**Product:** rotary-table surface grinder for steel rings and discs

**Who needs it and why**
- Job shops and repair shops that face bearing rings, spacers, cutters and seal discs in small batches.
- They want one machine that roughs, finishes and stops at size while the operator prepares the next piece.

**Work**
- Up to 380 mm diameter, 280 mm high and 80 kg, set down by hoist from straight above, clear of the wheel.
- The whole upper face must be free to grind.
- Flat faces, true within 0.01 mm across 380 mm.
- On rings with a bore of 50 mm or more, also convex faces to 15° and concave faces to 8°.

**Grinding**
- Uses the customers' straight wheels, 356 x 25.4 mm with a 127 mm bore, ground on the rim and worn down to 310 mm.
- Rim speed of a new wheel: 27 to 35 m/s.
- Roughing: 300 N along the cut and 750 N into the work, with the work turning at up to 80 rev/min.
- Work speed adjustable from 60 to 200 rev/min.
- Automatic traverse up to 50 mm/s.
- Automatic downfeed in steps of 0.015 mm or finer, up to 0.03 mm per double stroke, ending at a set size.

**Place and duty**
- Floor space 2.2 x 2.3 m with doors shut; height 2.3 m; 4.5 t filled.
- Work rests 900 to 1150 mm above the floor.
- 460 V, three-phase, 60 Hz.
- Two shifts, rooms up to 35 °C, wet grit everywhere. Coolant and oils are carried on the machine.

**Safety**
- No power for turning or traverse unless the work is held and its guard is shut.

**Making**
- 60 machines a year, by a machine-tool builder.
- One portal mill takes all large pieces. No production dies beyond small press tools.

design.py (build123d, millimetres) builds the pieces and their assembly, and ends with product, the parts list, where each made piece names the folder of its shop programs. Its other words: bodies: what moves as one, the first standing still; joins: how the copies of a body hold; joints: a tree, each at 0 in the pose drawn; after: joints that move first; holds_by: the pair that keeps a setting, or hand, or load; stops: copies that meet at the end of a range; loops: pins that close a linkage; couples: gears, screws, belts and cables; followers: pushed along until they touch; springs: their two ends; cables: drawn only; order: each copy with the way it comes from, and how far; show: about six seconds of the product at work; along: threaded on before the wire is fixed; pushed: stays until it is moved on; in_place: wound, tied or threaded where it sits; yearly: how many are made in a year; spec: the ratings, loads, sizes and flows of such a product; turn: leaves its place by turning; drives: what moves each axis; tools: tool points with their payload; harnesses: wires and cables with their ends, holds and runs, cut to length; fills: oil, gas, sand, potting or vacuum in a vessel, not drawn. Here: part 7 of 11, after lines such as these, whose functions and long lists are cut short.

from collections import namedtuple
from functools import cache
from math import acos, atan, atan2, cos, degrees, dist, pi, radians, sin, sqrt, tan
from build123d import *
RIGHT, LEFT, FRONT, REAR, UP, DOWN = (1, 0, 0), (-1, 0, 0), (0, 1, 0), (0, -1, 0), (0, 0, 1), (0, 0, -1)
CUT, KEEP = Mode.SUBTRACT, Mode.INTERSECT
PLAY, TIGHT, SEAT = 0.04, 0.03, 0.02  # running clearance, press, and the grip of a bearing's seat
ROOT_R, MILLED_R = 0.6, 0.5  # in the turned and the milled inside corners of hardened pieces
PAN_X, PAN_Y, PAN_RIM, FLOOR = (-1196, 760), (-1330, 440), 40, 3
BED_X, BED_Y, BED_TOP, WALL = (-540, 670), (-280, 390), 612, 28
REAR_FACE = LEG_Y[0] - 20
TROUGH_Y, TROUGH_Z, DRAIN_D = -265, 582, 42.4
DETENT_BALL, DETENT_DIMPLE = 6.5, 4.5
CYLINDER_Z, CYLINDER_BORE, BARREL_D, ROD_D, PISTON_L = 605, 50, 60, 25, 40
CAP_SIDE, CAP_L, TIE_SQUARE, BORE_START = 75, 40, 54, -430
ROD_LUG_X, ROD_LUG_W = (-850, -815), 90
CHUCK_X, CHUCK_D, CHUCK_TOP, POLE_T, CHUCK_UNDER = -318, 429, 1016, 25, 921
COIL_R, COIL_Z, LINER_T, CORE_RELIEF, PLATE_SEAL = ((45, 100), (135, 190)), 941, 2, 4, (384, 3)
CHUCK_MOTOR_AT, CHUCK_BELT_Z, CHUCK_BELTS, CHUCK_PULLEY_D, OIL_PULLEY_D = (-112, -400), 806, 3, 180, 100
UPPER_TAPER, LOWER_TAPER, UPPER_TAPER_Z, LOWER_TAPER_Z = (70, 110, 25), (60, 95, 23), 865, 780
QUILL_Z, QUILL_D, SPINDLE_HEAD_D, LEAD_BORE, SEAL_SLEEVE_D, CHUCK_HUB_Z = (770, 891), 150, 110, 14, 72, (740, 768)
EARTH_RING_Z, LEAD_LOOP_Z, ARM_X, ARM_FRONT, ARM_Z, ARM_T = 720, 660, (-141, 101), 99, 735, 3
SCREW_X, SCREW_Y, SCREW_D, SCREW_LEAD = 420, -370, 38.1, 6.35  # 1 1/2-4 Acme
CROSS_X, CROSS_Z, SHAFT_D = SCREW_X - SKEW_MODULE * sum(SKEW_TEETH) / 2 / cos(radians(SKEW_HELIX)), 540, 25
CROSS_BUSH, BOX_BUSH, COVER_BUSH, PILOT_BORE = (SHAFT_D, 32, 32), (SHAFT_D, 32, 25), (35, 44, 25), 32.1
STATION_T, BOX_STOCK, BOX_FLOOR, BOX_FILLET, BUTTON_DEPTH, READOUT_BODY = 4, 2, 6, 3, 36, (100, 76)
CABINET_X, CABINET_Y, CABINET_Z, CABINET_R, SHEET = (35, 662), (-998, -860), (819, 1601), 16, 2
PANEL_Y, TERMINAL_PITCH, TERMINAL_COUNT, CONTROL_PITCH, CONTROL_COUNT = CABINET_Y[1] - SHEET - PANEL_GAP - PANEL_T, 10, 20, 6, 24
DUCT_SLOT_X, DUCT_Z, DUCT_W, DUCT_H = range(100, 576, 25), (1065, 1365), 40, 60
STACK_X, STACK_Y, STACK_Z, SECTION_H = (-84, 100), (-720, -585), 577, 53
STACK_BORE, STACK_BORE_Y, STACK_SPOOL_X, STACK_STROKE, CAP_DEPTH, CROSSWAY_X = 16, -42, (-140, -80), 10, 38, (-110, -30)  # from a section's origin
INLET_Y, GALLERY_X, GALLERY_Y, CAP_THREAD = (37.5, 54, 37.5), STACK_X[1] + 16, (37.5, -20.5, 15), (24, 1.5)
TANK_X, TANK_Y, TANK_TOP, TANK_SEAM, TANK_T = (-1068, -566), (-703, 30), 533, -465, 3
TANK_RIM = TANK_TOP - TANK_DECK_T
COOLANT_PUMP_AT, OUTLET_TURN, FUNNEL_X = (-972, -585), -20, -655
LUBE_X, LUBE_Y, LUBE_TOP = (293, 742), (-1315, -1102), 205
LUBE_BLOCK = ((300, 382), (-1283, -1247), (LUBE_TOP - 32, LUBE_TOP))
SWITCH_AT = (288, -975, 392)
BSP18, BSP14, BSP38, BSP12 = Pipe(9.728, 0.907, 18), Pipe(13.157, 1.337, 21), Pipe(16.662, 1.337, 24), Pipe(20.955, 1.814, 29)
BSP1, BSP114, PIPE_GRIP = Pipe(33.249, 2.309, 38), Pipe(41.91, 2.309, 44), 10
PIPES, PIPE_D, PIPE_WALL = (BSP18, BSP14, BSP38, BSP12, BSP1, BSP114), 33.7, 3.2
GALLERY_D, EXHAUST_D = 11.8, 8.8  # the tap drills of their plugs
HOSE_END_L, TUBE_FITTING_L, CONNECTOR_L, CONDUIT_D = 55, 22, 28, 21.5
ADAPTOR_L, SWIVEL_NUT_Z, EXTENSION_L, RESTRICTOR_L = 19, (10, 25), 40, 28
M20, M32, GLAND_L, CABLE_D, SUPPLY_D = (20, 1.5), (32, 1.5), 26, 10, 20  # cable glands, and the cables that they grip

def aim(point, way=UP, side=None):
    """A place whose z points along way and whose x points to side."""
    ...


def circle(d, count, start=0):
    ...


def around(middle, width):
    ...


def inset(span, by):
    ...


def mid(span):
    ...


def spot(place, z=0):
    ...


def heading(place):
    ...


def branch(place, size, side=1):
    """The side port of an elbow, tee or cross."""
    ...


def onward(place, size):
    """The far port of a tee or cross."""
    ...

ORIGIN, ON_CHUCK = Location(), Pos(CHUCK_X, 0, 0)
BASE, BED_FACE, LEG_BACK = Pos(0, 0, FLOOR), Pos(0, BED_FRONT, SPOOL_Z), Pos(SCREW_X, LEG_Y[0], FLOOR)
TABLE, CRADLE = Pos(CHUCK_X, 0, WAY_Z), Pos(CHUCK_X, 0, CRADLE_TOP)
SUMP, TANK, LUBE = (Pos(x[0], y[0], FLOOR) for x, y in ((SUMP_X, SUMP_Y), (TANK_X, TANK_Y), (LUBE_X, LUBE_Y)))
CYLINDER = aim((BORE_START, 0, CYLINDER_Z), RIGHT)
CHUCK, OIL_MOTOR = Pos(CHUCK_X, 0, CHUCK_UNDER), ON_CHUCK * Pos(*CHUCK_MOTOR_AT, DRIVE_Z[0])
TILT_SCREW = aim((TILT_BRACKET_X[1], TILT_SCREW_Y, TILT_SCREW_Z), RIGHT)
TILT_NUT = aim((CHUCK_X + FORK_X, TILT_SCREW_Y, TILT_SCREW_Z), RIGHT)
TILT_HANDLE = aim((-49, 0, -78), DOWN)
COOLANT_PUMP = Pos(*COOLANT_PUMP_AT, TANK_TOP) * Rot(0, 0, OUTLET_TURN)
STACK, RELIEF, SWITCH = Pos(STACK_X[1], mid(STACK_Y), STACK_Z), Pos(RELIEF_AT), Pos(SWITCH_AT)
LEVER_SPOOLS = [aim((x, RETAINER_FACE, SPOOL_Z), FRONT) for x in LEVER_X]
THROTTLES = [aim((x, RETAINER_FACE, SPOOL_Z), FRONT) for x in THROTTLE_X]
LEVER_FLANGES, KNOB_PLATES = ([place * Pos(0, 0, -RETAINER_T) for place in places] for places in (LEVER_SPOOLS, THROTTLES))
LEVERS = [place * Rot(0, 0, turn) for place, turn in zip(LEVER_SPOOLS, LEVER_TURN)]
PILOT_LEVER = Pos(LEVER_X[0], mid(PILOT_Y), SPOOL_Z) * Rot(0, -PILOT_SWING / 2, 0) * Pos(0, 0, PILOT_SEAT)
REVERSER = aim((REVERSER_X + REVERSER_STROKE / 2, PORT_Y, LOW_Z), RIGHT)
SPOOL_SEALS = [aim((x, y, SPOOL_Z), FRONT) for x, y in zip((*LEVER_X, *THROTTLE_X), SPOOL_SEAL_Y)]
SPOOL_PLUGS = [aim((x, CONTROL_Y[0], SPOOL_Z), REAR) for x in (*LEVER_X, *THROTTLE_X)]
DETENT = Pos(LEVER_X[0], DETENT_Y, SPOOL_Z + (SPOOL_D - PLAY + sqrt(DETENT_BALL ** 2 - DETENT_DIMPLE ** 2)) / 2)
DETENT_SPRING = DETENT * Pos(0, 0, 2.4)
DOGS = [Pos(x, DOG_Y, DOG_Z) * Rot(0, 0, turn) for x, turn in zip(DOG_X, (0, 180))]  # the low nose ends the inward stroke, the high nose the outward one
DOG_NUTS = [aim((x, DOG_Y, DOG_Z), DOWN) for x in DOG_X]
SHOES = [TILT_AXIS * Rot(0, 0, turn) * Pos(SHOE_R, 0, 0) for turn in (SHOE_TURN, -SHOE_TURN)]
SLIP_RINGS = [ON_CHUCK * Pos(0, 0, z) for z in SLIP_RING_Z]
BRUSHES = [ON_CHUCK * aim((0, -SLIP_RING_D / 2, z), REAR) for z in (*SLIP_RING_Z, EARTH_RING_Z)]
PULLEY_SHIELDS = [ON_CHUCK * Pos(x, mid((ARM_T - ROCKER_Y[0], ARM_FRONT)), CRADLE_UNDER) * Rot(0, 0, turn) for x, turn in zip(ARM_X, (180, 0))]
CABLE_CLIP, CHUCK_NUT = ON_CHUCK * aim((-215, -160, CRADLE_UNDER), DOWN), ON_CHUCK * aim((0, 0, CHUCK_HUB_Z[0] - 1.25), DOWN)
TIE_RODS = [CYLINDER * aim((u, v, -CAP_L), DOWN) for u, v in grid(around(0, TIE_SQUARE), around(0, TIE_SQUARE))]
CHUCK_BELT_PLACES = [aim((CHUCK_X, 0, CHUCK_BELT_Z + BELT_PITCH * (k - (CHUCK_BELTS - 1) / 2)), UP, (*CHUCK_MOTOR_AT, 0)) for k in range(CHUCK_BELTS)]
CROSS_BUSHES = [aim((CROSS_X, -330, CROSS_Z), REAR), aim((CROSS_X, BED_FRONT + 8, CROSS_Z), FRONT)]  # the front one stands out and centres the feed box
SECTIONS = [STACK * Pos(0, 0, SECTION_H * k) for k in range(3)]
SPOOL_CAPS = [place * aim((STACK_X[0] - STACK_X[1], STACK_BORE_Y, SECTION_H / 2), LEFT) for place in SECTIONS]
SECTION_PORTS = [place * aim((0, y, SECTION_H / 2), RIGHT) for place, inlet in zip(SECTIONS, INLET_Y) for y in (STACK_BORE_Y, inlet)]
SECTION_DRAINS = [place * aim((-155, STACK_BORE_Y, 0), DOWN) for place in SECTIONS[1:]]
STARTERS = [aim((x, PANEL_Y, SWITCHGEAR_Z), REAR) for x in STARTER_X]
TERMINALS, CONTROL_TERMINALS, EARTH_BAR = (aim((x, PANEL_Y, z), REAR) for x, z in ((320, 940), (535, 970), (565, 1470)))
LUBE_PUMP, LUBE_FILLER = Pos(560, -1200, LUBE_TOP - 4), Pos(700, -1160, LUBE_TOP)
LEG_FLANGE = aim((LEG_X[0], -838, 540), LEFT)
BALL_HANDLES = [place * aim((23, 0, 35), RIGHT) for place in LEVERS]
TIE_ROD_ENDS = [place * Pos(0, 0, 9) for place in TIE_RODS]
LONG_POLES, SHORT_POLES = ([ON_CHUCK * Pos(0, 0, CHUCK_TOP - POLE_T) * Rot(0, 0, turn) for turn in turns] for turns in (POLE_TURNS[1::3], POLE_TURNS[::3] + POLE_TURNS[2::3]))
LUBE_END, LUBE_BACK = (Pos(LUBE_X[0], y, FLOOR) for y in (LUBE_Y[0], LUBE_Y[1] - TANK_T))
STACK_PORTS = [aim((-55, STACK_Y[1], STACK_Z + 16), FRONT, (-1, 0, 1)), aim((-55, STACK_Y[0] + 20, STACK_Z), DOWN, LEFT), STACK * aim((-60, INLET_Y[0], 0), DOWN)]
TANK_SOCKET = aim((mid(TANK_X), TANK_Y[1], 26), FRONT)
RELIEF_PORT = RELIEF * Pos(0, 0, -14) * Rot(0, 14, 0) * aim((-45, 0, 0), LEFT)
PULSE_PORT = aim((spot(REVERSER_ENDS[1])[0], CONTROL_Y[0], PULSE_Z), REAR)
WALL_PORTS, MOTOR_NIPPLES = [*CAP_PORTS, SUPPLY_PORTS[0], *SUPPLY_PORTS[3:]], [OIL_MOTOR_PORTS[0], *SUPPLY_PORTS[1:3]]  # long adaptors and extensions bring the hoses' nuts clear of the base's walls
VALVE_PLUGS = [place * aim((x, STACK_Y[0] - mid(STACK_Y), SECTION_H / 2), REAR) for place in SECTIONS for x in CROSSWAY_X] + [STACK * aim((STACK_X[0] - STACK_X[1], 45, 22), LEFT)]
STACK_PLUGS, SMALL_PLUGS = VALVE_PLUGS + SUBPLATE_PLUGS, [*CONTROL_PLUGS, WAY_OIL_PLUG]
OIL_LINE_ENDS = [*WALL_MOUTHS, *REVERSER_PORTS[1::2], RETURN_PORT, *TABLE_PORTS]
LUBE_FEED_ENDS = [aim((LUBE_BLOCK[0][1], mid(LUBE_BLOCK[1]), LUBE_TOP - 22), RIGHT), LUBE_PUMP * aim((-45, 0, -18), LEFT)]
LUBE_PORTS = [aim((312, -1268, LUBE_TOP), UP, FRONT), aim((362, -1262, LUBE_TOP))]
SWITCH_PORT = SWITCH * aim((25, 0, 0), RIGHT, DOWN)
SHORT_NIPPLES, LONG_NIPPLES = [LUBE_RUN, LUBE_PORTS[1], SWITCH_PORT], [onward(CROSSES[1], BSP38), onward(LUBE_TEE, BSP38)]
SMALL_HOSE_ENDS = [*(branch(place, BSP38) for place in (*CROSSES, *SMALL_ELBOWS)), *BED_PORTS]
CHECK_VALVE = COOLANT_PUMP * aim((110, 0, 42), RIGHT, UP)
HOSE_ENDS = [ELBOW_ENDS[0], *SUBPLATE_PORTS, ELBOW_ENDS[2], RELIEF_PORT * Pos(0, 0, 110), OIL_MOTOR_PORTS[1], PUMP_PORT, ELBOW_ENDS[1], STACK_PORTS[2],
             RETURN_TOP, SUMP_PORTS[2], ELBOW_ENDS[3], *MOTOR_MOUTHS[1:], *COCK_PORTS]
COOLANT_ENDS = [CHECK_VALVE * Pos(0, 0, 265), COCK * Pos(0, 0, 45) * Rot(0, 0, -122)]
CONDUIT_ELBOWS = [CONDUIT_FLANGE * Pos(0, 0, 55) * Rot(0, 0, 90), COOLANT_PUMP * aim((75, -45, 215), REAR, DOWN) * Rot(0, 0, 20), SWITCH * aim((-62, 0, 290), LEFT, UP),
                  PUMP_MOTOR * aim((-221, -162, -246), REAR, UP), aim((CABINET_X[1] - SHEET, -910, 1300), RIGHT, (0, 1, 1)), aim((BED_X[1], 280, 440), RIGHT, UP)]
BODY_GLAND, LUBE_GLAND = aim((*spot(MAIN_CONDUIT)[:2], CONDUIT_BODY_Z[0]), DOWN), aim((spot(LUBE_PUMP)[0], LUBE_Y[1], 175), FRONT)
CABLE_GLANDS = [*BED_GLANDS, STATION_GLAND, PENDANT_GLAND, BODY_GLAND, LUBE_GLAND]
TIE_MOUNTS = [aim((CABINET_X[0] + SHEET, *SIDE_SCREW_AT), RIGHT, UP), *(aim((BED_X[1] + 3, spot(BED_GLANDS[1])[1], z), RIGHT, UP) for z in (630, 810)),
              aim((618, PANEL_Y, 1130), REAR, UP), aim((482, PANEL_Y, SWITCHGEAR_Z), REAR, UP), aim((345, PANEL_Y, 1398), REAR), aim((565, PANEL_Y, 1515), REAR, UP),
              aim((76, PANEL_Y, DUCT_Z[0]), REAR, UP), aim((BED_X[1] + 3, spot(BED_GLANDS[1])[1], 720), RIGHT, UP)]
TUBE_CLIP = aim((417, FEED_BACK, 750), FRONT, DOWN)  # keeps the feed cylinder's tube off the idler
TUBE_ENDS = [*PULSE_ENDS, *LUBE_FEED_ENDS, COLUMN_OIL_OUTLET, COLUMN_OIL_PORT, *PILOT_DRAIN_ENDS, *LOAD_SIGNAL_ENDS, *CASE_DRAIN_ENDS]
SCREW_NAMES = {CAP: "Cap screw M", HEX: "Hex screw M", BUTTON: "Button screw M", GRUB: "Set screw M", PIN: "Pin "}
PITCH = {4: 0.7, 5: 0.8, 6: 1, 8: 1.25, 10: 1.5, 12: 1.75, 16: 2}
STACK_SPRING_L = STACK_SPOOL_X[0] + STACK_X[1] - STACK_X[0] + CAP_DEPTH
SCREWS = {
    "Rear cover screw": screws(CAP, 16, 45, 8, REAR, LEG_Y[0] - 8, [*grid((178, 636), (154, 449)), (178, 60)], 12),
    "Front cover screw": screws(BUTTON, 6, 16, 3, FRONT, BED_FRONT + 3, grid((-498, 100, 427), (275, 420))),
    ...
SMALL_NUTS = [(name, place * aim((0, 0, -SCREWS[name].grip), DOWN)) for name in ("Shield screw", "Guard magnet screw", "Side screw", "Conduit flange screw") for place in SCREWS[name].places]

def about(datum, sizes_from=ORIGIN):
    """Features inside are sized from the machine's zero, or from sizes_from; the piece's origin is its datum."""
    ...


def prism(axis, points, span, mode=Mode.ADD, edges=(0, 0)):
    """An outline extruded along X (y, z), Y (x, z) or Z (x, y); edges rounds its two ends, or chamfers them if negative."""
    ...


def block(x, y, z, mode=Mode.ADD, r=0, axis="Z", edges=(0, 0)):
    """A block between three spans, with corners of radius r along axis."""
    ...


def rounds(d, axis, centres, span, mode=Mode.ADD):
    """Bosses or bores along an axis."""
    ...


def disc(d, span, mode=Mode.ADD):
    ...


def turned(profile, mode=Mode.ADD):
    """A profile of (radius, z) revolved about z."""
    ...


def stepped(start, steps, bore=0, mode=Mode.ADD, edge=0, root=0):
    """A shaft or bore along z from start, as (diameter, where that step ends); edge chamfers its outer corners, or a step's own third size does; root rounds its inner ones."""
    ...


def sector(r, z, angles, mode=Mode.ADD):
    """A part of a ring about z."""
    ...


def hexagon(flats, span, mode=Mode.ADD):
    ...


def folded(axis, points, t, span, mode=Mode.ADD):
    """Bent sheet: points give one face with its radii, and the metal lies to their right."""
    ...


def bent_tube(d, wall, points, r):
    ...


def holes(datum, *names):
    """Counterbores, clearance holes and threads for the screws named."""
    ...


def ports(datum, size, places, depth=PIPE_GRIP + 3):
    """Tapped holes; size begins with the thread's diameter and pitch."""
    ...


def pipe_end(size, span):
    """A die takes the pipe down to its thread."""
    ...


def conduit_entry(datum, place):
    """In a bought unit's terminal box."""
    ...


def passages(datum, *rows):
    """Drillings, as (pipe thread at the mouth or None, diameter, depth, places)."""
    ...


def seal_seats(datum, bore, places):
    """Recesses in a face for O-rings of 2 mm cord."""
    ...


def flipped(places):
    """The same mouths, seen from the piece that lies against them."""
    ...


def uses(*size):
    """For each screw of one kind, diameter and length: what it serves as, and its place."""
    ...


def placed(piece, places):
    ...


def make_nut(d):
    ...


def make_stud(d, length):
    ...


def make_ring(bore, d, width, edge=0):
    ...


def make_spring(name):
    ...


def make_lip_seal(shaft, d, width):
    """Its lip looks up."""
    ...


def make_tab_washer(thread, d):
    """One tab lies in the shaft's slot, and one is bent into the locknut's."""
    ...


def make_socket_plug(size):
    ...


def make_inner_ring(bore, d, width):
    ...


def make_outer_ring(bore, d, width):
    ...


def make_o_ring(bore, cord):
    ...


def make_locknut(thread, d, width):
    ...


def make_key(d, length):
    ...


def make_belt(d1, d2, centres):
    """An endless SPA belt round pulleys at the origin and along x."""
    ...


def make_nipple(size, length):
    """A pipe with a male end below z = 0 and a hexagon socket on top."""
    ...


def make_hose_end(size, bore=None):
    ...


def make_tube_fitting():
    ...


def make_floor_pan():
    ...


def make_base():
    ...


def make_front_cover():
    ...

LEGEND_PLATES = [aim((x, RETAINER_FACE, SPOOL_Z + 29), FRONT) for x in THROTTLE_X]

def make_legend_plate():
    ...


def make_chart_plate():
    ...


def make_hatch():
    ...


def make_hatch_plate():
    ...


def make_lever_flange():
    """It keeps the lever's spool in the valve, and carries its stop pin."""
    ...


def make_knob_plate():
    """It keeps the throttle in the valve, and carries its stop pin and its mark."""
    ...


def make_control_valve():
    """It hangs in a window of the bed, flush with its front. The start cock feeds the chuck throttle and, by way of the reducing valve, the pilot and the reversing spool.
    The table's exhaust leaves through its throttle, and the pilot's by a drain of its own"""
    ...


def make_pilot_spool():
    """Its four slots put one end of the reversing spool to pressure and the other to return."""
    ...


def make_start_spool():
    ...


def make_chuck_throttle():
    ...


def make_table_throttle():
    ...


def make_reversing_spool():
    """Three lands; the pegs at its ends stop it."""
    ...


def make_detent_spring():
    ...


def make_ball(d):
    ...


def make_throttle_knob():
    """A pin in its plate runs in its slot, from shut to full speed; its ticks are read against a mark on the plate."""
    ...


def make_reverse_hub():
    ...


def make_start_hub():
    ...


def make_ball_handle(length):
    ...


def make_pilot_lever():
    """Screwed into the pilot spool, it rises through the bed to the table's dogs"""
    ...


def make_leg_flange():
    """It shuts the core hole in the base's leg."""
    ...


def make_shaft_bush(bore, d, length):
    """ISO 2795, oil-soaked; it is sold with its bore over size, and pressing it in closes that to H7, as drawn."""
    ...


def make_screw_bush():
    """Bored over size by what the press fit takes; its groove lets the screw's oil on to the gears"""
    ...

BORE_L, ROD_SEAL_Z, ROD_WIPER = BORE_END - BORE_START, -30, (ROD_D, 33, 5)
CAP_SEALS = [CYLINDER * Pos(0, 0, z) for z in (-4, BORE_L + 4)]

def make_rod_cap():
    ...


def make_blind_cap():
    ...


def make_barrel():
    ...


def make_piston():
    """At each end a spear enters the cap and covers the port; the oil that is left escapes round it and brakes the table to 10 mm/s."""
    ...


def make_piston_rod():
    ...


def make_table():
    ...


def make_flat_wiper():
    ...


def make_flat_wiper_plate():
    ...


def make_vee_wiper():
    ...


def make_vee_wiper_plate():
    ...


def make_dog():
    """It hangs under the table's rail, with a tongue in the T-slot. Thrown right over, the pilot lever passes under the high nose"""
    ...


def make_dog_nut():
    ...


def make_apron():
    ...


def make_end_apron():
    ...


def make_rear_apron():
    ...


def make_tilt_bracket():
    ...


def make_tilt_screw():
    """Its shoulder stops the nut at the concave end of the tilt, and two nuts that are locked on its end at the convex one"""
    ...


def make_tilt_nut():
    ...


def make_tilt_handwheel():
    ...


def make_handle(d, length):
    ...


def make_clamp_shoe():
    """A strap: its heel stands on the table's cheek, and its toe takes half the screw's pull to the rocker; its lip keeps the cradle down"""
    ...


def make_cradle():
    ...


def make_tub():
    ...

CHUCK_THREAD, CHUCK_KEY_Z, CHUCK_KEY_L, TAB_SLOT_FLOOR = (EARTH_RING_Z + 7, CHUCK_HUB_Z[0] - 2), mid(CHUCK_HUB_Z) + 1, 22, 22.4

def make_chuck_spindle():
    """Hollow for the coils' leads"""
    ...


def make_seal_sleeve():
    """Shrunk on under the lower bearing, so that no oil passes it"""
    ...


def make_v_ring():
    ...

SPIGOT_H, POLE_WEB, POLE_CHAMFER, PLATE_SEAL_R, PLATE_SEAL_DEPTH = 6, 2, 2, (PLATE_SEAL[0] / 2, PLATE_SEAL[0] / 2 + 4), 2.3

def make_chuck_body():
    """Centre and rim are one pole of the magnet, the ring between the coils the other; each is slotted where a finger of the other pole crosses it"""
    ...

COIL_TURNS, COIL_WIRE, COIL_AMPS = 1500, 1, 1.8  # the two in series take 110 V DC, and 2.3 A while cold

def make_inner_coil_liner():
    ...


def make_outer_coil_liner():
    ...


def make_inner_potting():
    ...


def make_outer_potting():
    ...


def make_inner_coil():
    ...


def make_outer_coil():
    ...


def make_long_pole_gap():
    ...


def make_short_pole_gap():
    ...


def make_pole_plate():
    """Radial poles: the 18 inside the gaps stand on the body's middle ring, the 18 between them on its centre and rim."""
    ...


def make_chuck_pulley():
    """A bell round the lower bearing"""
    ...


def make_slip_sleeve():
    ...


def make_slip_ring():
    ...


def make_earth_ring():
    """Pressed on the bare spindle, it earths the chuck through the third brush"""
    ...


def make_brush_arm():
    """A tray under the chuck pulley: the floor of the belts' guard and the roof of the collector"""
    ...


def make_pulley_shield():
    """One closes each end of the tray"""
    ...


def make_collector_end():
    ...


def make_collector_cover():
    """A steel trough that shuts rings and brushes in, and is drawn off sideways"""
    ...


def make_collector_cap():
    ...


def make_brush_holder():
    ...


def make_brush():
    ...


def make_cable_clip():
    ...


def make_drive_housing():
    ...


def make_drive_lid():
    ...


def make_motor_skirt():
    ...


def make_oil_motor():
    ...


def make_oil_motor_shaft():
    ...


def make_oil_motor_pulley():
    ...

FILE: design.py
def stack_section(k):
    """Oil crosses from the inlet to the spool and leaves through its bore; the spring rooms drain down the stack"""
    x, y = (STACK_X[0] - STACK_X[1], 0), around(0, STACK_Y[1] - STACK_Y[0])
    (crossway, gauge), (bore, inlet) = VALVE_PLUGS[2 * k:2 * k + 2], SECTION_PORTS[2 * k:2 * k + 2]
    with BuildPart() as piece:
        block(x, y, (0, SECTION_H))
        for z in ((-10, 10), (SECTION_H - 10, SECTION_H + 10)):
            block((x[0] - 10, x[0] + 42), (y[0], y[0] + 6), z, CUT, 6.5, "Y")
        with about(SECTIONS[k], SPOOL_CAPS[k]):
            stepped(x[0], [(13, x[0] - STACK_SPOOL_X[1]), (STACK_BORE, 0)], mode=CUT)
        ports(SECTIONS[k], CAP_THREAD, [SPOOL_CAPS[k]], 14)
        passages(SECTIONS[k], (BSP14, 6, STACK_BORE_Y - y[0], [gauge]), (None, 6, SECTION_H / 2, SECTION_DRAINS + flipped(SECTION_DRAINS)))
        if k:
            passages(SECTIONS[k], (BSP14, GALLERY_D, INLET_Y[k] - y[0], [crossway]), (None, 13, 7 - CROSSWAY_X[0], [inlet]))
            seal_seats(SECTIONS[k], 8, [SECTION_DRAINS[k - 1]])
        else:
            passages(STACK, (BSP14, GALLERY_D, 45 - y[0], [crossway]), (BSP14, 11, CROSSWAY_X[0] + 7 - x[0], VALVE_PLUGS[-1:]), (None, 13, 60, [inlet]))
            passages(STACK, (BSP12, 14, 24, STACK_PORTS[:1]), (BSP12, 8, 24, STACK_PORTS[1:2]), (BSP12, 15, 34, STACK_PORTS[2:]))
        seal_seats(SECTIONS[k], 16, [bore, inlet])
        holes(SECTIONS[k], "Valve section screw")
    return piece.part


def make_inlet_section():
    """Takes the pump's oil, and holds the foot valve that keeps the table's return full."""
    return stack_section(0)


def make_valve_section():
    """Holds the supply of table and feed at 20 bar."""
    return stack_section(1)


def make_chuck_section():
    """The make-up valve: it keeps 1.4 bar in the chuck motor's feed, so that the motor doesn't run dry while the chuck coasts."""
    return stack_section(2)


def stack_spool(neck):
    """Hollow, so that the pressure beyond it pushes it against its spring; the stem ends its stroke"""
    land, length, z = STACK_BORE - PLAY, STACK_SPOOL_X[1] - STACK_SPOOL_X[0], STACK_SPOOL_X[0] - neck
    with BuildPart() as piece:
        stepped(-length, [(land, 2 - length, 0.5), (land, z - 5), (12.5, z + 5), (land, 0), (8.5, STACK_SPRING_L - STACK_STROKE, 1)], root=ROOT_R)
        passages(ORIGIN, (None, 9, length + z + 4, [aim((0, 0, -length), DOWN)]))
        for axis in "XY":
            rounds(5, axis, [(0, z)], around(0, STACK_BORE), CUT)
    return piece.part


def make_foot_spool():
    return stack_spool(CROSSWAY_X[0] + 13)


def make_reducing_spool():
    return stack_spool(CROSSWAY_X[0] - 3)


def make_foot_spring():
    return make_spring("Foot spring")


def make_reducing_spring():
    return make_spring("Reducing spring")


def make_spool_cap():
    with BuildPart() as piece:
        hexagon(40, (0, 48))
        stepped(0, [(48, 48)], mode=KEEP, edge=3.5)
        stepped(-11, [(CAP_THREAD[0], -3, 1), (21.7, 0)])
        disc(STACK_BORE, (-11, CAP_DEPTH), CUT)
    return piece.part


def make_relief_valve():
    with BuildPart() as piece:
        disc(44, (-50, 24))
        with about(RELIEF, RELIEF_PORT):
            disc(38, (-45, 0))
        with Locations(Rot(0, 0, -55) * aim((0, 0, 8), RIGHT)):
            disc(36, (0, 55))
            hexagon(46, (55, 92))
            disc(22, (92, 96))
        disc(BSP12.d, (-50 - PIPE_GRIP, -50))
        ports(RELIEF, BSP12, [RELIEF_PORT])
    return piece.part


def make_union():
    with BuildPart() as piece:
        turned([(0, -PIPE_GRIP), (BSP12.d / 2, -PIPE_GRIP), (BSP12.d / 2, 4), (18, 6), (20, 28, 20), (16, 52), (14, 110), (0, 110)])
        hexagon(36, (62, 84))
        stepped(-PIPE_GRIP, [(14, 97), (BSP12.d, 110)], mode=CUT)
    return piece.part


def make_breather():
    with BuildPart() as piece:
        disc(BSP12.d, (-PIPE_GRIP, 255))
        hexagon(46, (255, 295))
    return piece.part


# ---------------------------------------------------------------- Coolant tank and way lubricator

def make_tank_shell():
    (y0, y1), z = inset(TANK_Y, TANK_T), FLOOR + TANK_T
    with BuildPart() as piece, about(TANK):
        folded("X", [(y0, TANK_RIM), (y0, z, 4), (y1, z, 4), (y1, TANK_RIM)], TANK_T, TANK_X)
        rounds(20, "Y", [spot(TANK_SOCKET)[::2]], (y1, TANK_Y[1]), CUT)
    return piece.part


def make_tank_socket():
    return make_ring(BSP12.d, 30, 14)


def make_tank_wall(width, height, t):
    with BuildPart() as piece:
        prism("Y", [(t, height), (t, t, 4), (width - t, t, 4), (width - t, height)], (0, t))
    return piece.part


def make_tank_end():
    return make_tank_wall(TANK_Y[1] - TANK_Y[0], TANK_RIM - FLOOR, TANK_T)


def make_tank_baffle():
    return make_tank_wall(TANK_X[1] - TANK_X[0], 340, TANK_T)


def make_tank_deck():
    z = (TANK_RIM, TANK_TOP)
    with BuildPart() as piece:
        with about(TANK):
            block(TANK_X, (TANK_Y[0], TANK_SEAM), z)
            rounds(132, "Z", [COOLANT_PUMP_AT], z, CUT)
        holes(TANK, "Coolant pump screw")
    return piece.part


def make_tank_lid():
    (x0, x1), z = inset(TANK_X, -3), TANK_RIM
    with BuildPart() as piece, about(TANK):
        folded("Y", [(x1, z - 18), (x1, z, 2), (x0, z, 2), (x0, z - 18)], SHEET, (TANK_SEAM + 2, TANK_Y[1]))
        rounds(80, "Z", [(FUNNEL_X, TROUGH_Y)], (z, TANK_TOP), CUT)
    return piece.part


def make_funnel():
    """Low enough for the lid to slide out under the drain pipe"""
    return make_ring(84.9, 88.9, 12)


DRAIN_PATH, DRAIN_BEND_R = [(0, 0, -PIPE_GRIP), (0, 0, 60), (18, 0, BED_X[0] - FUNNEL_X - 24)], 65


def make_drain_pipe():
    with BuildPart() as piece:
        bent_tube(DRAIN_D, PIPE_WALL, DRAIN_PATH, DRAIN_BEND_R)
        pipe_end(BSP114, (-PIPE_GRIP, 0))
    return piece.part


def make_coolant_pump():
    with BuildPart() as piece:
        turned([(0, -400), (62, -400, 10), (62, -345, 10), (28, -335), (28, 0), (88, 0), (88, 8, 2), (48, 8, 6), (44, 42), (66, 58), (75, 80, 12), (75, 108), (73, 110), (75, 112),
                (75, 222, 22), (52, 226), (50, 246, 10), (0, 248)])
        block((30, 100), (-45, 45), (185, 245), r=10, edges=(3, 5))
        rounds(38, "X", [(0, 42)], (20, 110))
        stepped(-400, [(50, -390), (100, -360), (16.1, -300)], mode=CUT)
        ports(COOLANT_PUMP, BSP12, [CHECK_VALVE])
        conduit_entry(COOLANT_PUMP, CONDUIT_ELBOWS[1])
        holes(COOLANT_PUMP, "Coolant pump screw")
    return piece.part


def make_coolant_impeller():
    with BuildPart() as piece:
        stepped(-368, [(92, -363), (16, -300.1)])
        with PolarLocations(28, 6):
            block((-16, 16), (-1.5, 1.5), (-386, -368))
    return piece.part


def make_check_valve():
    """With its pipe tail and union; x is up."""
    with BuildPart() as piece:
        turned([(0, -PIPE_GRIP), (BSP12.d / 2, -PIPE_GRIP), (BSP12.d / 2, 2), (14, 2), (14, 105), (27, 125, 15), (27, 165, 15), (15, 185), (15, 265), (0, 265)])
        for flats, span in ((40, (45, 70)), (42, (92, 112)), (42, (178, 198)), (46, (218, 245))):
            hexagon(flats, span)
        with Locations(aim((0, 0, 145), RIGHT)):
            disc(44, (0, 36))
            hexagon(30, (36, 46))
        stepped(-PIPE_GRIP, [(14, 252), (BSP12.d, 265)], mode=CUT)
    return piece.part


def make_lubricator_shell():
    (x0, x1), z0, z1 = inset(LUBE_X, TANK_T), FLOOR + TANK_T, LUBE_TOP - 4 - TANK_T
    with BuildPart() as piece:
        with about(LUBE):
            folded("Y", [(x0 + 20, z1), (x0, z1, 3), (x0, z0, 3), (x1, z0, 3), (x1, z1, 3), (x1 - 20, z1)], TANK_T, inset(LUBE_Y, TANK_T))
            block(inset(LUBE_BLOCK[0], -0.8), inset(LUBE_BLOCK[1], -2), (z1 - 1, LUBE_TOP), CUT)
        holes(LUBE, "Lubricator lid screw")
    return piece.part


def make_lubricator_end():
    with BuildPart() as piece:
        block((0, LUBE_X[1] - LUBE_X[0]), (0, TANK_T), (0, LUBE_TOP - 4 - FLOOR), r=6, axis="Y")
    return piece.part

def make_lubricator_back():
    with BuildPart() as piece:
        add(make_lubricator_end())
        with about(LUBE_BACK, LUBE_GLAND):
            disc(M20[0] + 0.5, (-TANK_T, 0), CUT)
    return piece.part


def make_lubricator_lid():
    with BuildPart() as piece:
        with about(LUBE):
            block(inset(LUBE_X, -9), inset(LUBE_Y, -7), (LUBE_TOP - 4, LUBE_TOP), r=3)
            block(*[inset(span, -0.1) for span in LUBE_BLOCK], CUT, 3)
        ports(LUBE, BSP12, [LUBE_FILLER])
        holes(LUBE, "Lubricator lid screw", "Lubricator pump screw")
    return piece.part


def make_meter_plug():
    """Its jet gives column, ways and chuck bearings 0.4 ml a minute each, and keeps the manifold's pressure up"""
    floor = -PIPE_GRIP - 3
    with BuildPart() as piece:
        stepped(floor - 4, [(BSP38.d - 6 + TIGHT, floor), (13, floor + 2)], 0.2)
    return piece.part


def make_lubricator_block():
    """Welded into the lid, it shares the pump's oil between the manifold and the gauge"""
    with BuildPart() as piece:
        with about(LUBE):
            block(*LUBE_BLOCK, r=3)
        passages(LUBE, (BSP38, 10, 24, LUBE_PORTS), (BSP18, 8, LUBE_BLOCK[0][1] - spot(LUBE_PORTS[0])[0], LUBE_FEED_ENDS[:1]))
    return piece.part


def make_lubricator_plate():
    with BuildPart() as piece, about(LUBE):
        block((594, 668), (-1266, -1134), (LUBE_TOP, LUBE_TOP + 1), r=3)
    return piece.part


def make_lubricator_cap():
    with BuildPart() as piece:
        stepped(-PIPE_GRIP, [(BSP12.d, 0), (52, 6), (32, 14)])
        hexagon(14, (6, 14), CUT)
    return piece.part


def make_lubricator_pump():
    with BuildPart() as piece:
        stepped(-180, [(50, -150), (24, -100), (90, 0)])
        ports(LUBE_PUMP, BSP18, LUBE_FEED_ENDS[1:])
        holes(LUBE_PUMP, "Lubricator pump screw")
    return piece.part


def make_air_chamber():
    with BuildPart() as piece:
        turned([(0, -PIPE_GRIP), (BSP38.d / 2, -PIPE_GRIP), (BSP38.d / 2, 0), (14, 0), (14, 66), (17, 66), (17, 74), (13, 74), (12, 104, 6), (0, 104)])
    return piece.part


GAUGE, GAUGE_FACE = LONG_NIPPLES[1] * Pos(0, 0, 40), aim((0, 8, 52), (0, -5, 2))


def make_gauge():
    with BuildPart() as piece:
        disc(BSP38.d, (-PIPE_GRIP, 20))
        with Locations(GAUGE_FACE):
            turned([(0, -18), (42, -18, 5), (42, 12), (45, 12), (45, 22, 3), (36, 22), (36, 18), (38, 18), (38, 16), (0, 16)])
    return piece.part


def make_gauge_dial():
    with BuildPart() as piece, Locations(GAUGE_FACE):
        stepped(16, [(76, 18), (8, 20)])
        with PolarLocations(31, 11, -45, 297):
            block((-4, 4), (-0.5, 0.5), (17.6, 18), CUT)
        prism("Z", [(3, 6), (-22, -20), (6, 3)], (18, 19))
    return piece.part


def make_pressure_switch():
    with BuildPart() as piece:
        turned([(0, 185), (60, 185, 8), (60, 312), (63, 312), (63, 324, 4), (0, 328)])
        rounds(32, "X", [(0, 290)], (-62, -45))
        sector((59, 61), (200, 295), (198, 238))
        rounds(8, "Z", circle(96, 2, 90), (180, 186))
        disc(BSP12.d, (185, 199), CUT)
        conduit_entry(SWITCH, CONDUIT_ELBOWS[2])
    return piece.part


STEM_REACH = REAR_FACE + 2 - SWITCH_AT[1]


def make_switch_stem():
    with BuildPart() as piece:
        turned([(0, -22), (20, -22, 4), (20, 25), (17, 28), (17, 125), (21, 128), (21, 150), (14, 152), (14, 185), (BSP12.d / 2, 185), (BSP12.d / 2, 195), (0, 195)])
        rounds(28, "X", [(0, 0)], (0, 25))
        with Locations(aim((0, 0, 0), FRONT)):
            stepped(0, [(24, STEM_REACH), (BSP38.d, STEM_REACH + PIPE_GRIP)])
        ports(SWITCH, BSP38, [SWITCH_PORT])
    return piece.part


# ---------------------------------------------------------------- Words of the product

PAINT, YELLOW, PAN_PAINT = "#a6aa92 paint", "#dcaa0a paint", "#3a4240 paint"
IRON, S235, S355, C45, ALLOY, CASE = "cast iron", "mild steel S235", "structural steel S355", "steel C45", "alloy steel 42CrMo4", "case-hardening steel 16MnCr5"
TURNING, BRONZE, ALUMINIUM, LAMINATE = "free-cutting steel 11SMnPb30", "bronze CuSn12", "aluminium 5052-H32", "phenolic laminate"
WHEEL_MOTOR_NAME = "induction motor 11.2 kW 1750 rpm 460 V, IEC 132M"
PUMP_MOTOR_NAME = "enclosed induction motor 2.2 kW 1160 rpm 460 V, with an outer air jacket and a hollow shaft for an SAE A pump"
COOLANT_PUMP_NAME = "immersion coolant pump with motor 0.25 kW 3450 rpm 460 V"
VANE_PUMP_NAME = "variable vane pump 22 cm3, load-sensing at 22 bar, cut-off 105 bar, SAE A"
ISOLATOR_NAME = "main isolator switch 460 V 40 A, three poles, with shaft"


def made(folder, material, finish, **more):
    return {"folder": folder, "material": material, "finish": finish, **more}


def bought(name, finish, grams, **more):
    return {"bought": name, "finish": finish, "grams": grams, **more}


def thread(outside, d, pitch, z0, z1):
    return {"male": outside, "d": d, "pitch": pitch, "from": [0, 0, z0], "to": [0, 0, z1]}


def male(d, pitch, length=PIPE_GRIP):
    return thread(True, d, pitch, 0, -length)


def socket(size, z):
    return thread(False, size.d, size.pitch, z, z - PIPE_GRIP - 3)


def tapped(datum, size, places, depth=PIPE_GRIP + 3, start=0):
    return [{"male": False, "d": size[0], "pitch": size[1], "from": spot(datum.inverse() * place, -start), "to": spot(datum.inverse() * place, -depth)} for place in places]


def bolted(datum, name):
    _, d, length, grip, _, places = SCREWS[name]
    return tapped(datum, (d, PITCH[d]), places, length + 2 * PITCH[d], grip)


def nipple_threads(size, length):
    return [male(size.d, size.pitch), socket(size, length)]


def fitting_threads(size, sides, through):
    return [male(size.d, size.pitch), *tapped(ORIGIN, size, [branch(ORIGIN, size, side) for side in sides] + [onward(ORIGIN, size)] * through)]


def screw_name(kind, d, length):
    return f"{SCREW_NAMES[kind]}{d}x{length}"


def each(name, places=None):
    """The copies of a piece at its places, or those screws that serve as name."""
    if places:
        return [f"{name}-{k + 1}" for k in range(len(places))]
    size = SCREWS[name][:3]
    return [f"{screw_name(*size)}-{k}" for k, (use, _) in enumerate(uses(*size), 1) if use == name]


def put(copies, way, travel):
    return {"put": [copies] if isinstance(copies, str) else copies, "from": way, "travel": travel}


def put_along(name, places, travel, numbers=None):
    """Each copy goes in along its own axis."""
    return [put(f"{name}-{k}", heading(places[k - 1]), travel) for k in numbers or range(1, len(places) + 1)]


def adaptor_of(name, k):
    """The adaptor that a hose end is screwed on to."""
    if name == "Oil line end":
        return f"Long hose adaptor-{k}" if k <= len(WALL_PORTS) else f"Small hose adaptor-{k - len(WALL_PORTS) + len(SMALL_HOSE_ENDS)}"
    if name in ("Coolant hose end", "Bent hose end"):
        return each("Hose adaptor", HOSE_ENDS + COOLANT_ENDS)[-1 if name == "Bent hose end" else -2]
    return f"{name.replace('end', 'adaptor')}-{k}"


def hose_ends(name, *numbers):
    """Each adaptor goes into its port, and then the hose's end on to it."""
    return [put(copy, heading(LINE_ENDS[name][0][k - 1]), 15) for k in numbers for copy in (adaptor_of(name, k), f"{name}-{k}")]


def driven(name):
    kind, _, length, _, sunk, places = SCREWS[name]
    ways = dict.fromkeys(map(heading, places))
    return [put([copy for copy, place in zip(each(name), places) if heading(place) == way], way, length + sunk + 2) for way in ways]


def nuts_of(name):
    return [f"Small nut-{k}" for k, (use, _) in enumerate(SMALL_NUTS, 1) if use == name]


def nutted(name):
    return [*driven(name), put(nuts_of(name), heading(flipped(SCREWS[name].places)[0]), 12)]


def driven_singly(name, *reach, only=None):
    """reach: the moves by which a screw gets to its hole, from there outward."""
    kind, _, length, _, sunk, places = SCREWS[name]
    return [{"put": [each(name)[k - 1]], "path": [[c * (length + sunk + 2) for c in heading(place)], *(reach if not only or k in only else [])]} for k, place in enumerate(places, 1)]


def hinge(name, on, at, axis, span=None, **more):
    return {"name": name, "type": "hinge", "on": on, "moves": name, "at": at, "axis": axis, **({"range": span} if span else {}), **more}


def hose(name, kind, d, start, way, end):
    """From one hose end to another; way is its free length and the points that it is led by."""
    def fitting(copy):
        piece, number = copy.rsplit("-")
        places, tail = LINE_ENDS[piece]
        seat = {"on": copy} if piece == "Tube fitting" else {"on": adaptor_of(piece, int(number)), "drawn": copy}
        mouth = places[int(number) - 1] * tail
        return seat | {"by": "fitting", "at": spot(mouth), "out": heading(mouth)}

    return {"name": name, "ends": {"a": fitting(start), "b": fitting(end)}, "runs": [["a", *way, "b"]], "cables": [{"kind": kind, "d": d, "from": "a", "to": "b"}]}


def sleeved(before, start, loop, end, after):
    """A hose whose hanging loop wears a sleeve against chafing; start and end: where the sleeve's ends lie, and which way"""
    return {"holds": {hold: {"at": at, "along": along} for hold, (at, along) in (("sleeve 1", start), ("sleeve 2", end))},
            "runs": [["a", *before, "sleeve 1"], {"via": ["sleeve 1", *loop, "sleeve 2"], "cover": "sleeve"}, ["sleeve 2", *after, "b"]]}


def on_panel(x, z, height=16):
    return x, PANEL_Y - height, z


def clamps(copy, at, out, pitch=8, row=RIGHT, by="ferrule"):
    """A row of screw terminals."""
    return {"on": copy, "by": by, "at": at, "out": out, "row": row, "pitch": pitch}


def terminals(first, last, side=DOWN):
    """They are numbered from the left through both rails; the machine's wires come from below, the panel's from above."""
    copy, place, pitch, middle = (("Terminal rail-1", TERMINALS, TERMINAL_PITCH, TERMINAL_COUNT / 2) if last <= TERMINAL_COUNT else
                                  ("Control terminals-1", CONTROL_TERMINALS, CONTROL_PITCH, TERMINAL_COUNT + CONTROL_COUNT / 2))
    return clamps(copy, spot(place * Pos(pitch * (mid((first - 1, last)) - middle), 22 * side[2], 25)), side, pitch)


def contacts(place):
    """The two terminals on the back of the button at this place."""
    return clamps(next(copy for copy, own in BUTTON_COPIES if own is place), spot(place, -BUTTON_DEPTH), REAR, by="screw")


def leads(copy, place):
    return {"on": copy, "by": "lead", "at": spot(place), "out": heading(place)}


def gripped(*numbers):
    return {f"gland {k}": {"by": f"Cable gland-{k}", "at": spot(CABLE_GLANDS[k - 1], 18), "along": heading(CABLE_GLANDS[k - 1])} for k in numbers}


def tied(d, *numbers):
    return {f"tie {k}": {"tie": f"Tie mount-{k}", "at": spot(TIE_MOUNTS[k - 1], 11.3 + d / 2), "along": heading(TIE_MOUNTS[k - 1] * Rot(0, 90, 0))} for k in numbers}


def led(start, *way, **more):
    """A run that is bent by hand along its points."""
    return {"via": [start, 0, *way], "dressed": True, **more}


def round_bends(place, points, r):
    """Two points in each bend of a pipe."""
    for before, corner, after in zip(points, map(Vector, points[1:]), points[2:]):
        legs = [(Vector(point) - corner).normalized() for point in (before, after)]
        yield from (spot(place * Pos(corner + leg * 0.7 * r / tan(radians(legs[0].get_angle(legs[1]) / 2)))) for leg in legs)


def tap_off(start, x, level, height, *way, **more):
    """Along a duct, and out through its slot at x."""
    return led(start, on_panel(x, DUCT_Z[level], height), *way, **more)


def wired(size, amps, **nets):
    """Each net runs from terminal to terminal as a chain."""
    return [[net.replace("_PLUS", "+").replace("_MINUS", "-"), a, b, size, amps] for net, chain in nets.items() for a, b in zip(chain.split(), chain.split()[1:])]


def control_cable(start, end, nets):
    return {"kind": f"{len(nets)}x1 control cable", "d": CABLE_D, "from": start, "to": end,
            "cores": [[net, str(k), str(k), *(("green-yellow", 0) if net == "PE" else ("black", 1))] for k, net in enumerate(nets, 1)]}


def conduit(name, colour, first, inside, gland, outside, connector, tail, unit, wires, dressed=False, ties=None, before=()):
    """From the terminals, counted from first, through a gland and a flexible conduit to a unit's leads; before: the runs to a gland that is not the cabinet's."""
    holds = {hold: {"by": copy, "at": spot(CONDUIT_GLANDS[copy], CONNECTOR_L - 10), "along": heading(CONDUIT_GLANDS[copy])} for hold, copy in (("gland", gland), ("connector", connector))}
    return {
        "name": name, "after": PANEL_FITTED,
        "ends": {"rail": terminals(first, first + len(wires) - 1), "unit": unit},
        "holds": holds | (ties or {}),
        "runs": [*before, led(before[-1]["via"][-1] if before else "rail", *inside, "gland", cover="ties"),
                 {"via": ["gland", *outside, "connector"], "cover": f"{colour} conduit 16", "dressed": dressed},
                 led("connector", *tail, "unit", cover="grey sleeve")],
        "wires": [[net, f"rail.{k}", f"unit.{k}", wire, amps] for k, (net, wire, amps) in enumerate(wires, 1)],
    }


def link(name, start, way, end, wires, cover=None, **more):
    """Wires from one row of terminals to another."""
    return {"name": name, "after": PANEL_FITTED, "ends": {"a": start, "b": end}, "runs": [led("a", *way, "b") | ({"cover": cover} if cover else {})],
            "wires": [[net, f"a.{k}", f"b.{k}", wire, amps] for k, (net, wire, amps) in enumerate(wires, 1)], **more}


def motor_link(name, k, slots, first, wires):
    """From a starter's overload relay across the lower duct to the motor's terminals."""
    start, end = clamps(f"Starter-{k}", spot(STARTERS[k - 1] * Pos(0, -70, 45)), DOWN, 14), terminals(first, first + 2, UP)
    return link(name, start, [on_panel(x, DUCT_Z[0] + z, 45) for x, z in zip(slots, (0, 0, -35))][slots[0] == slots[1]:], end, wires[:3])


def coil_lead(name, net, coil, start, way, end):
    """From a coil's face along the chuck's channel; points are counted from the chuck's axis."""
    return {"name": name, "after": each("Chuck screw")[0], "ends": {"coil": {"on": coil, "by": "lead", "at": spot(ON_CHUCK * start), "out": heading(start)}, "end": end},
            "runs": [{"via": ["coil", way[0], *on_chuck(*way[1:]), "end"], "dressed": True}], "wires": [[net, "coil.1", "end.1", "0.75 mm2 white PTFE", COIL_AMPS]]}


def on_chuck(*points):
    return [spot(ON_CHUCK * Pos(point)) for point in points]


def ring_lug(k, x, z, out):
    return {"on": f"Slip ring-{k + 1}", "by": "solder", "at": spot(SLIP_RINGS[k] * Pos(x, 0, z)), "out": out, "after": "@slip rings"}


def slide(name, on, at, axis, span=None, **more):
    return hinge(name, on, at, axis, span, **more) | {"type": "slide"}


def spring(copy, place, length, body, seat="frame"):
    """It stands on the moving body at place and bears on its seat."""
    return {"copy": copy, "from": [body, spot(place)], "to": [seat, spot(place, length)]}


def socket_plug(size, inches, grams):
    """Its taper thread wedges tight in the parallel port."""
    return bought(f"socket pipe plug DIN 906, taper thread R{inches}", "blackened steel", grams, threads=[male(*size[:2])])


def hose_adaptor(size, inches, grams, longer=0):
    return bought(f"{'long ' * bool(longer)}hydraulic adaptor G{inches} male to G{inches} male with cone seat", "steel", grams,
                  threads=[male(*size[:2]), thread(True, *size[:2], longer + SWIVEL_NUT_Z[0] - 3, longer + ADAPTOR_L)])


def swivel_end(size, inches, finish, grams):
    return bought(f"crimped hose end with swivel nut G{inches}", finish, grams, threads=[thread(False, *size[:2], SWIVEL_NUT_Z[0], ADAPTOR_L + 1)])


def sintered_bush(size, grams):
    return bought("self-lubricating sintered bronze bush {} x {} x {}".format(*size), "bronze", grams, material="sintered bronze")


def three_phase(motor, size, amps):
    return [*((f"{motor}{phase}", f"{size} black flex", amps) for phase in "UVW"), ("PE", f"{size} green-yellow flex", 0)]


if __name__ == "__main__":
    assembly = Compound(children=[
        ORIGIN * make_floor_pan(),  # Floor pan-1
        BASE * make_base(),  # Base-1
        Pos(SCREW_X, SCREW_Y, CROSS_Z + 25) * make_screw_bush(),  # Screw bush-1
        *placed(make_shaft_bush(*CROSS_BUSH), CROSS_BUSHES),  # Cross shaft bush
        BED_FACE * make_control_valve(),  # Control valve-1
        REVERSER * make_reversing_spool(),  # Reversing spool-1
        *placed(make_socket_plug(BSP18), SMALL_PLUGS),  # Control plug
        *placed(make_socket_plug(BSP1), SPOOL_PLUGS),  # Spool plug
        LEVER_SPOOLS[0] * make_pilot_spool(),  # Pilot spool-1
        LEVER_SPOOLS[1] * make_start_spool(),  # Start spool-1
        THROTTLES[0] * make_chuck_throttle(),  # Chuck throttle-1
        THROTTLES[1] * make_table_throttle(),  # Table throttle-1
        *placed(make_o_ring(25.5, 2.5), SPOOL_SEALS),  # Spool seal
        DETENT * make_ball(DETENT_BALL),  # Detent ball-1
        DETENT_SPRING * make_detent_spring(),  # Detent spring-1
        *placed(make_hose_end(BSP38), OIL_LINE_ENDS),  # Oil line end
        *placed(make_tube_fitting(), TUBE_ENDS),  # Tube fitting
        PULSE_PORT * make_nipple(BSP18, RESTRICTOR_L),  # Feed restrictor-1
        PILOT_LEVER * make_pilot_lever(),  # Pilot lever-1
        *placed(make_lever_flange(), LEVER_FLANGES),  # Lever flange
        *placed(make_knob_plate(), KNOB_PLATES),  # Knob plate
        *placed(make_legend_plate(), LEGEND_PLATES),  # Legend plate
        *placed(make_throttle_knob(), THROTTLES),  # Throttle knob
        LEVERS[0] * make_reverse_hub(),  # Reverse hub-1
        LEVERS[1] * make_start_hub(),  # Start hub-1
        *placed(make_ball_handle(85), BALL_HANDLES),  # Ball handle
        BED_FACE * make_front_cover(),  # Front cover-1
        BED_FACE * make_chart_plate(),  # Chart plate-1
        BED_FACE * make_hatch(),  # Hatch-1
        BED_FACE * make_hatch_plate(),  # Hatch plate-1
        LEG_FLANGE * make_leg_flange(),  # Leg flange-1
        CYLINDER * make_piston_rod(),  # Piston rod-1
        CYLINDER * make_piston(),  # Piston-1
        *placed(make_o_ring(44.5, 3), [CYLINDER * Pos(0, 0, PISTON_L / 2), *CAP_SEALS]),  # Piston seal
        CYLINDER * make_rod_cap(),  # Rod cap-1
        CYLINDER * Pos(0, 0, ROD_SEAL_Z) * make_o_ring(24.5, 3),  # Rod seal-1
        CYLINDER * aim((0, 0, ROD_WIPER[2] - CAP_L), DOWN) * make_lip_seal(*ROD_WIPER),  # Rod wiper-1
        CYLINDER * Pos(0, 0, -8) * make_barrel(),  # Barrel-1
        CYLINDER * make_blind_cap(),  # Blind cap-1
        *placed(make_stud(8, 445), TIE_ROD_ENDS),  # Tie rod
        *placed(make_nut(8), TIE_RODS),  # Tie rod nut
        TABLE * make_table(),  # Table-1
        aim((ROD_LUG_X[0], 0, CYLINDER_Z), LEFT) * make_nut(16),  # Rod nut-1
        TABLE * make_flat_wiper(),  # Flat wiper-1
        TABLE * make_vee_wiper(),  # Vee wiper-1
        TABLE * make_flat_wiper_plate(),  # Flat wiper plate-1
        TABLE * make_vee_wiper_plate(),  # Vee wiper plate-1
        *placed(make_dog_nut(), DOG_NUTS),  # Dog nut
        *placed(make_dog(), DOGS),  # Dog
        TABLE * make_apron(),  # Apron-1
        TABLE * make_end_apron(),  # End apron-1
        TABLE * make_rear_apron(),  # Rear apron-1
        TABLE * make_tilt_bracket(),  # Tilt bracket-1
        TILT_SCREW * make_tilt_screw(),  # Tilt screw-1
        TILT_NUT * make_tilt_nut(),  # Tilt nut-1
        TILT_SCREW * make_tilt_handwheel(),  # Tilt handwheel-1
        TILT_SCREW * TILT_HANDLE * make_handle(18, 80),  # Tilt handle-1
        CRADLE * make_cradle(),  # Cradle-1
        ON_CHUCK * Pos(0, 0, UPPER_TAPER_Z) * make_outer_ring(*UPPER_TAPER),  # Upper chuck cup-1
        ON_CHUCK * Pos(0, 0, UPPER_TAPER_Z) * make_inner_ring(*UPPER_TAPER),  # Upper chuck cone-1
        ON_CHUCK * Pos(0, 0, LOWER_TAPER_Z) * make_outer_ring(*LOWER_TAPER),  # Lower chuck cup-1
        ON_CHUCK * Pos(0, 0, LOWER_TAPER_Z) * make_inner_ring(*LOWER_TAPER),  # Lower chuck cone-1
        CRADLE * make_drive_housing(),  # Drive housing-1
        OIL_MOTOR * make_oil_motor(),  # Oil motor-1
        OIL_MOTOR * make_oil_motor_shaft(),  # Oil motor shaft-1
        OIL_MOTOR * Pos(0, 0, 40) * make_key(25, 32),  # Oil motor key-1
        OIL_MOTOR * make_oil_motor_pulley(),  # Oil motor pulley-1
        *placed(make_belt(CHUCK_PULLEY_D, OIL_PULLEY_D, dist((0, 0), CHUCK_MOTOR_AT)), CHUCK_BELT_PLACES),  # Chuck belt
        CRADLE * make_drive_lid(),  # Drive lid-1
        CRADLE * make_tub(),  # Tub-1
        CHUCK * make_chuck_body(),  # Chuck body-1
        ON_CHUCK * Pos(0, 0, COIL_Z - LINER_T) * make_inner_coil_liner(),  # Inner coil liner-1
        ON_CHUCK * Pos(0, 0, COIL_Z - LINER_T) * make_outer_coil_liner(),  # Outer coil liner-1
        ON_CHUCK * Pos(0, 0, COIL_Z) * make_inner_coil(),  # Inner coil-1
        ON_CHUCK * Pos(0, 0, COIL_Z) * make_outer_coil(),  # Outer coil-1
        ON_CHUCK * Pos(0, 0, COIL_Z) * make_inner_potting(),  # Inner potting-1
        ON_CHUCK * Pos(0, 0, COIL_Z) * make_outer_potting(),  # Outer potting-1
        CHUCK * make_pole_plate(),  # Pole plate-1
        *placed(make_long_pole_gap(), LONG_POLES),  # Long pole gap
        *placed(make_short_pole_gap(), SHORT_POLES),  # Short pole gap
        ON_CHUCK * Pos(0, 0, CHUCK_TOP - POLE_T - PLATE_SEAL_DEPTH / 2) * make_o_ring(*PLATE_SEAL),  # Pole plate seal-1
        CHUCK * make_chuck_spindle(),  # Chuck spindle-1
        ON_CHUCK * Pos(0, 0, QUILL_Z[1]) * make_v_ring(),  # V-ring-1
        ON_CHUCK * Pos(0, 0, CHUCK_HUB_Z[1]) * make_seal_sleeve(),  # Seal sleeve-1
        ON_CHUCK * Pos(0, 0, QUILL_Z[0]) * make_lip_seal(SEAL_SLEEVE_D, LOWER_TAPER[1], 10),  # Chuck seal-1
        ON_CHUCK * Pos(0, 0, CHUCK_KEY_Z) * make_key(55, CHUCK_KEY_L),  # Chuck key-1
        CHUCK * make_chuck_pulley(),  # Chuck pulley-1
        CHUCK_NUT * make_tab_washer(50, 70),  # Chuck tab washer-1
        CHUCK_NUT * make_locknut(50, 70, 11),  # Chuck locknut-1
        CHUCK * make_slip_sleeve(),  # Slip sleeve-1
        *placed(make_slip_ring(), SLIP_RINGS),  # Slip ring
        CRADLE * make_brush_arm(),  # Brush arm-1
        CRADLE * make_brush_holder(),  # Brush holder-1
        ON_CHUCK * Pos(0, 0, EARTH_RING_Z) * make_earth_ring(),  # Earth ring-1
        CRADLE * make_collector_end(),  # Collector end-1
        CRADLE * make_collector_cover(),  # Collector cover-1
        CRADLE * make_collector_cap(),  # Collector cap-1
        *placed(make_pulley_shield(), PULLEY_SHIELDS),  # Pulley shield
        *placed(make_brush(), BRUSHES),  # Brush
        *placed(make_cable_clip(), [CABLE_CLIP, TUBE_CLIP]),  # Cable clip
        CRADLE * make_motor_skirt(),  # Motor skirt-1
        *placed(make_clamp_shoe(), SHOES),  # Clamp shoe
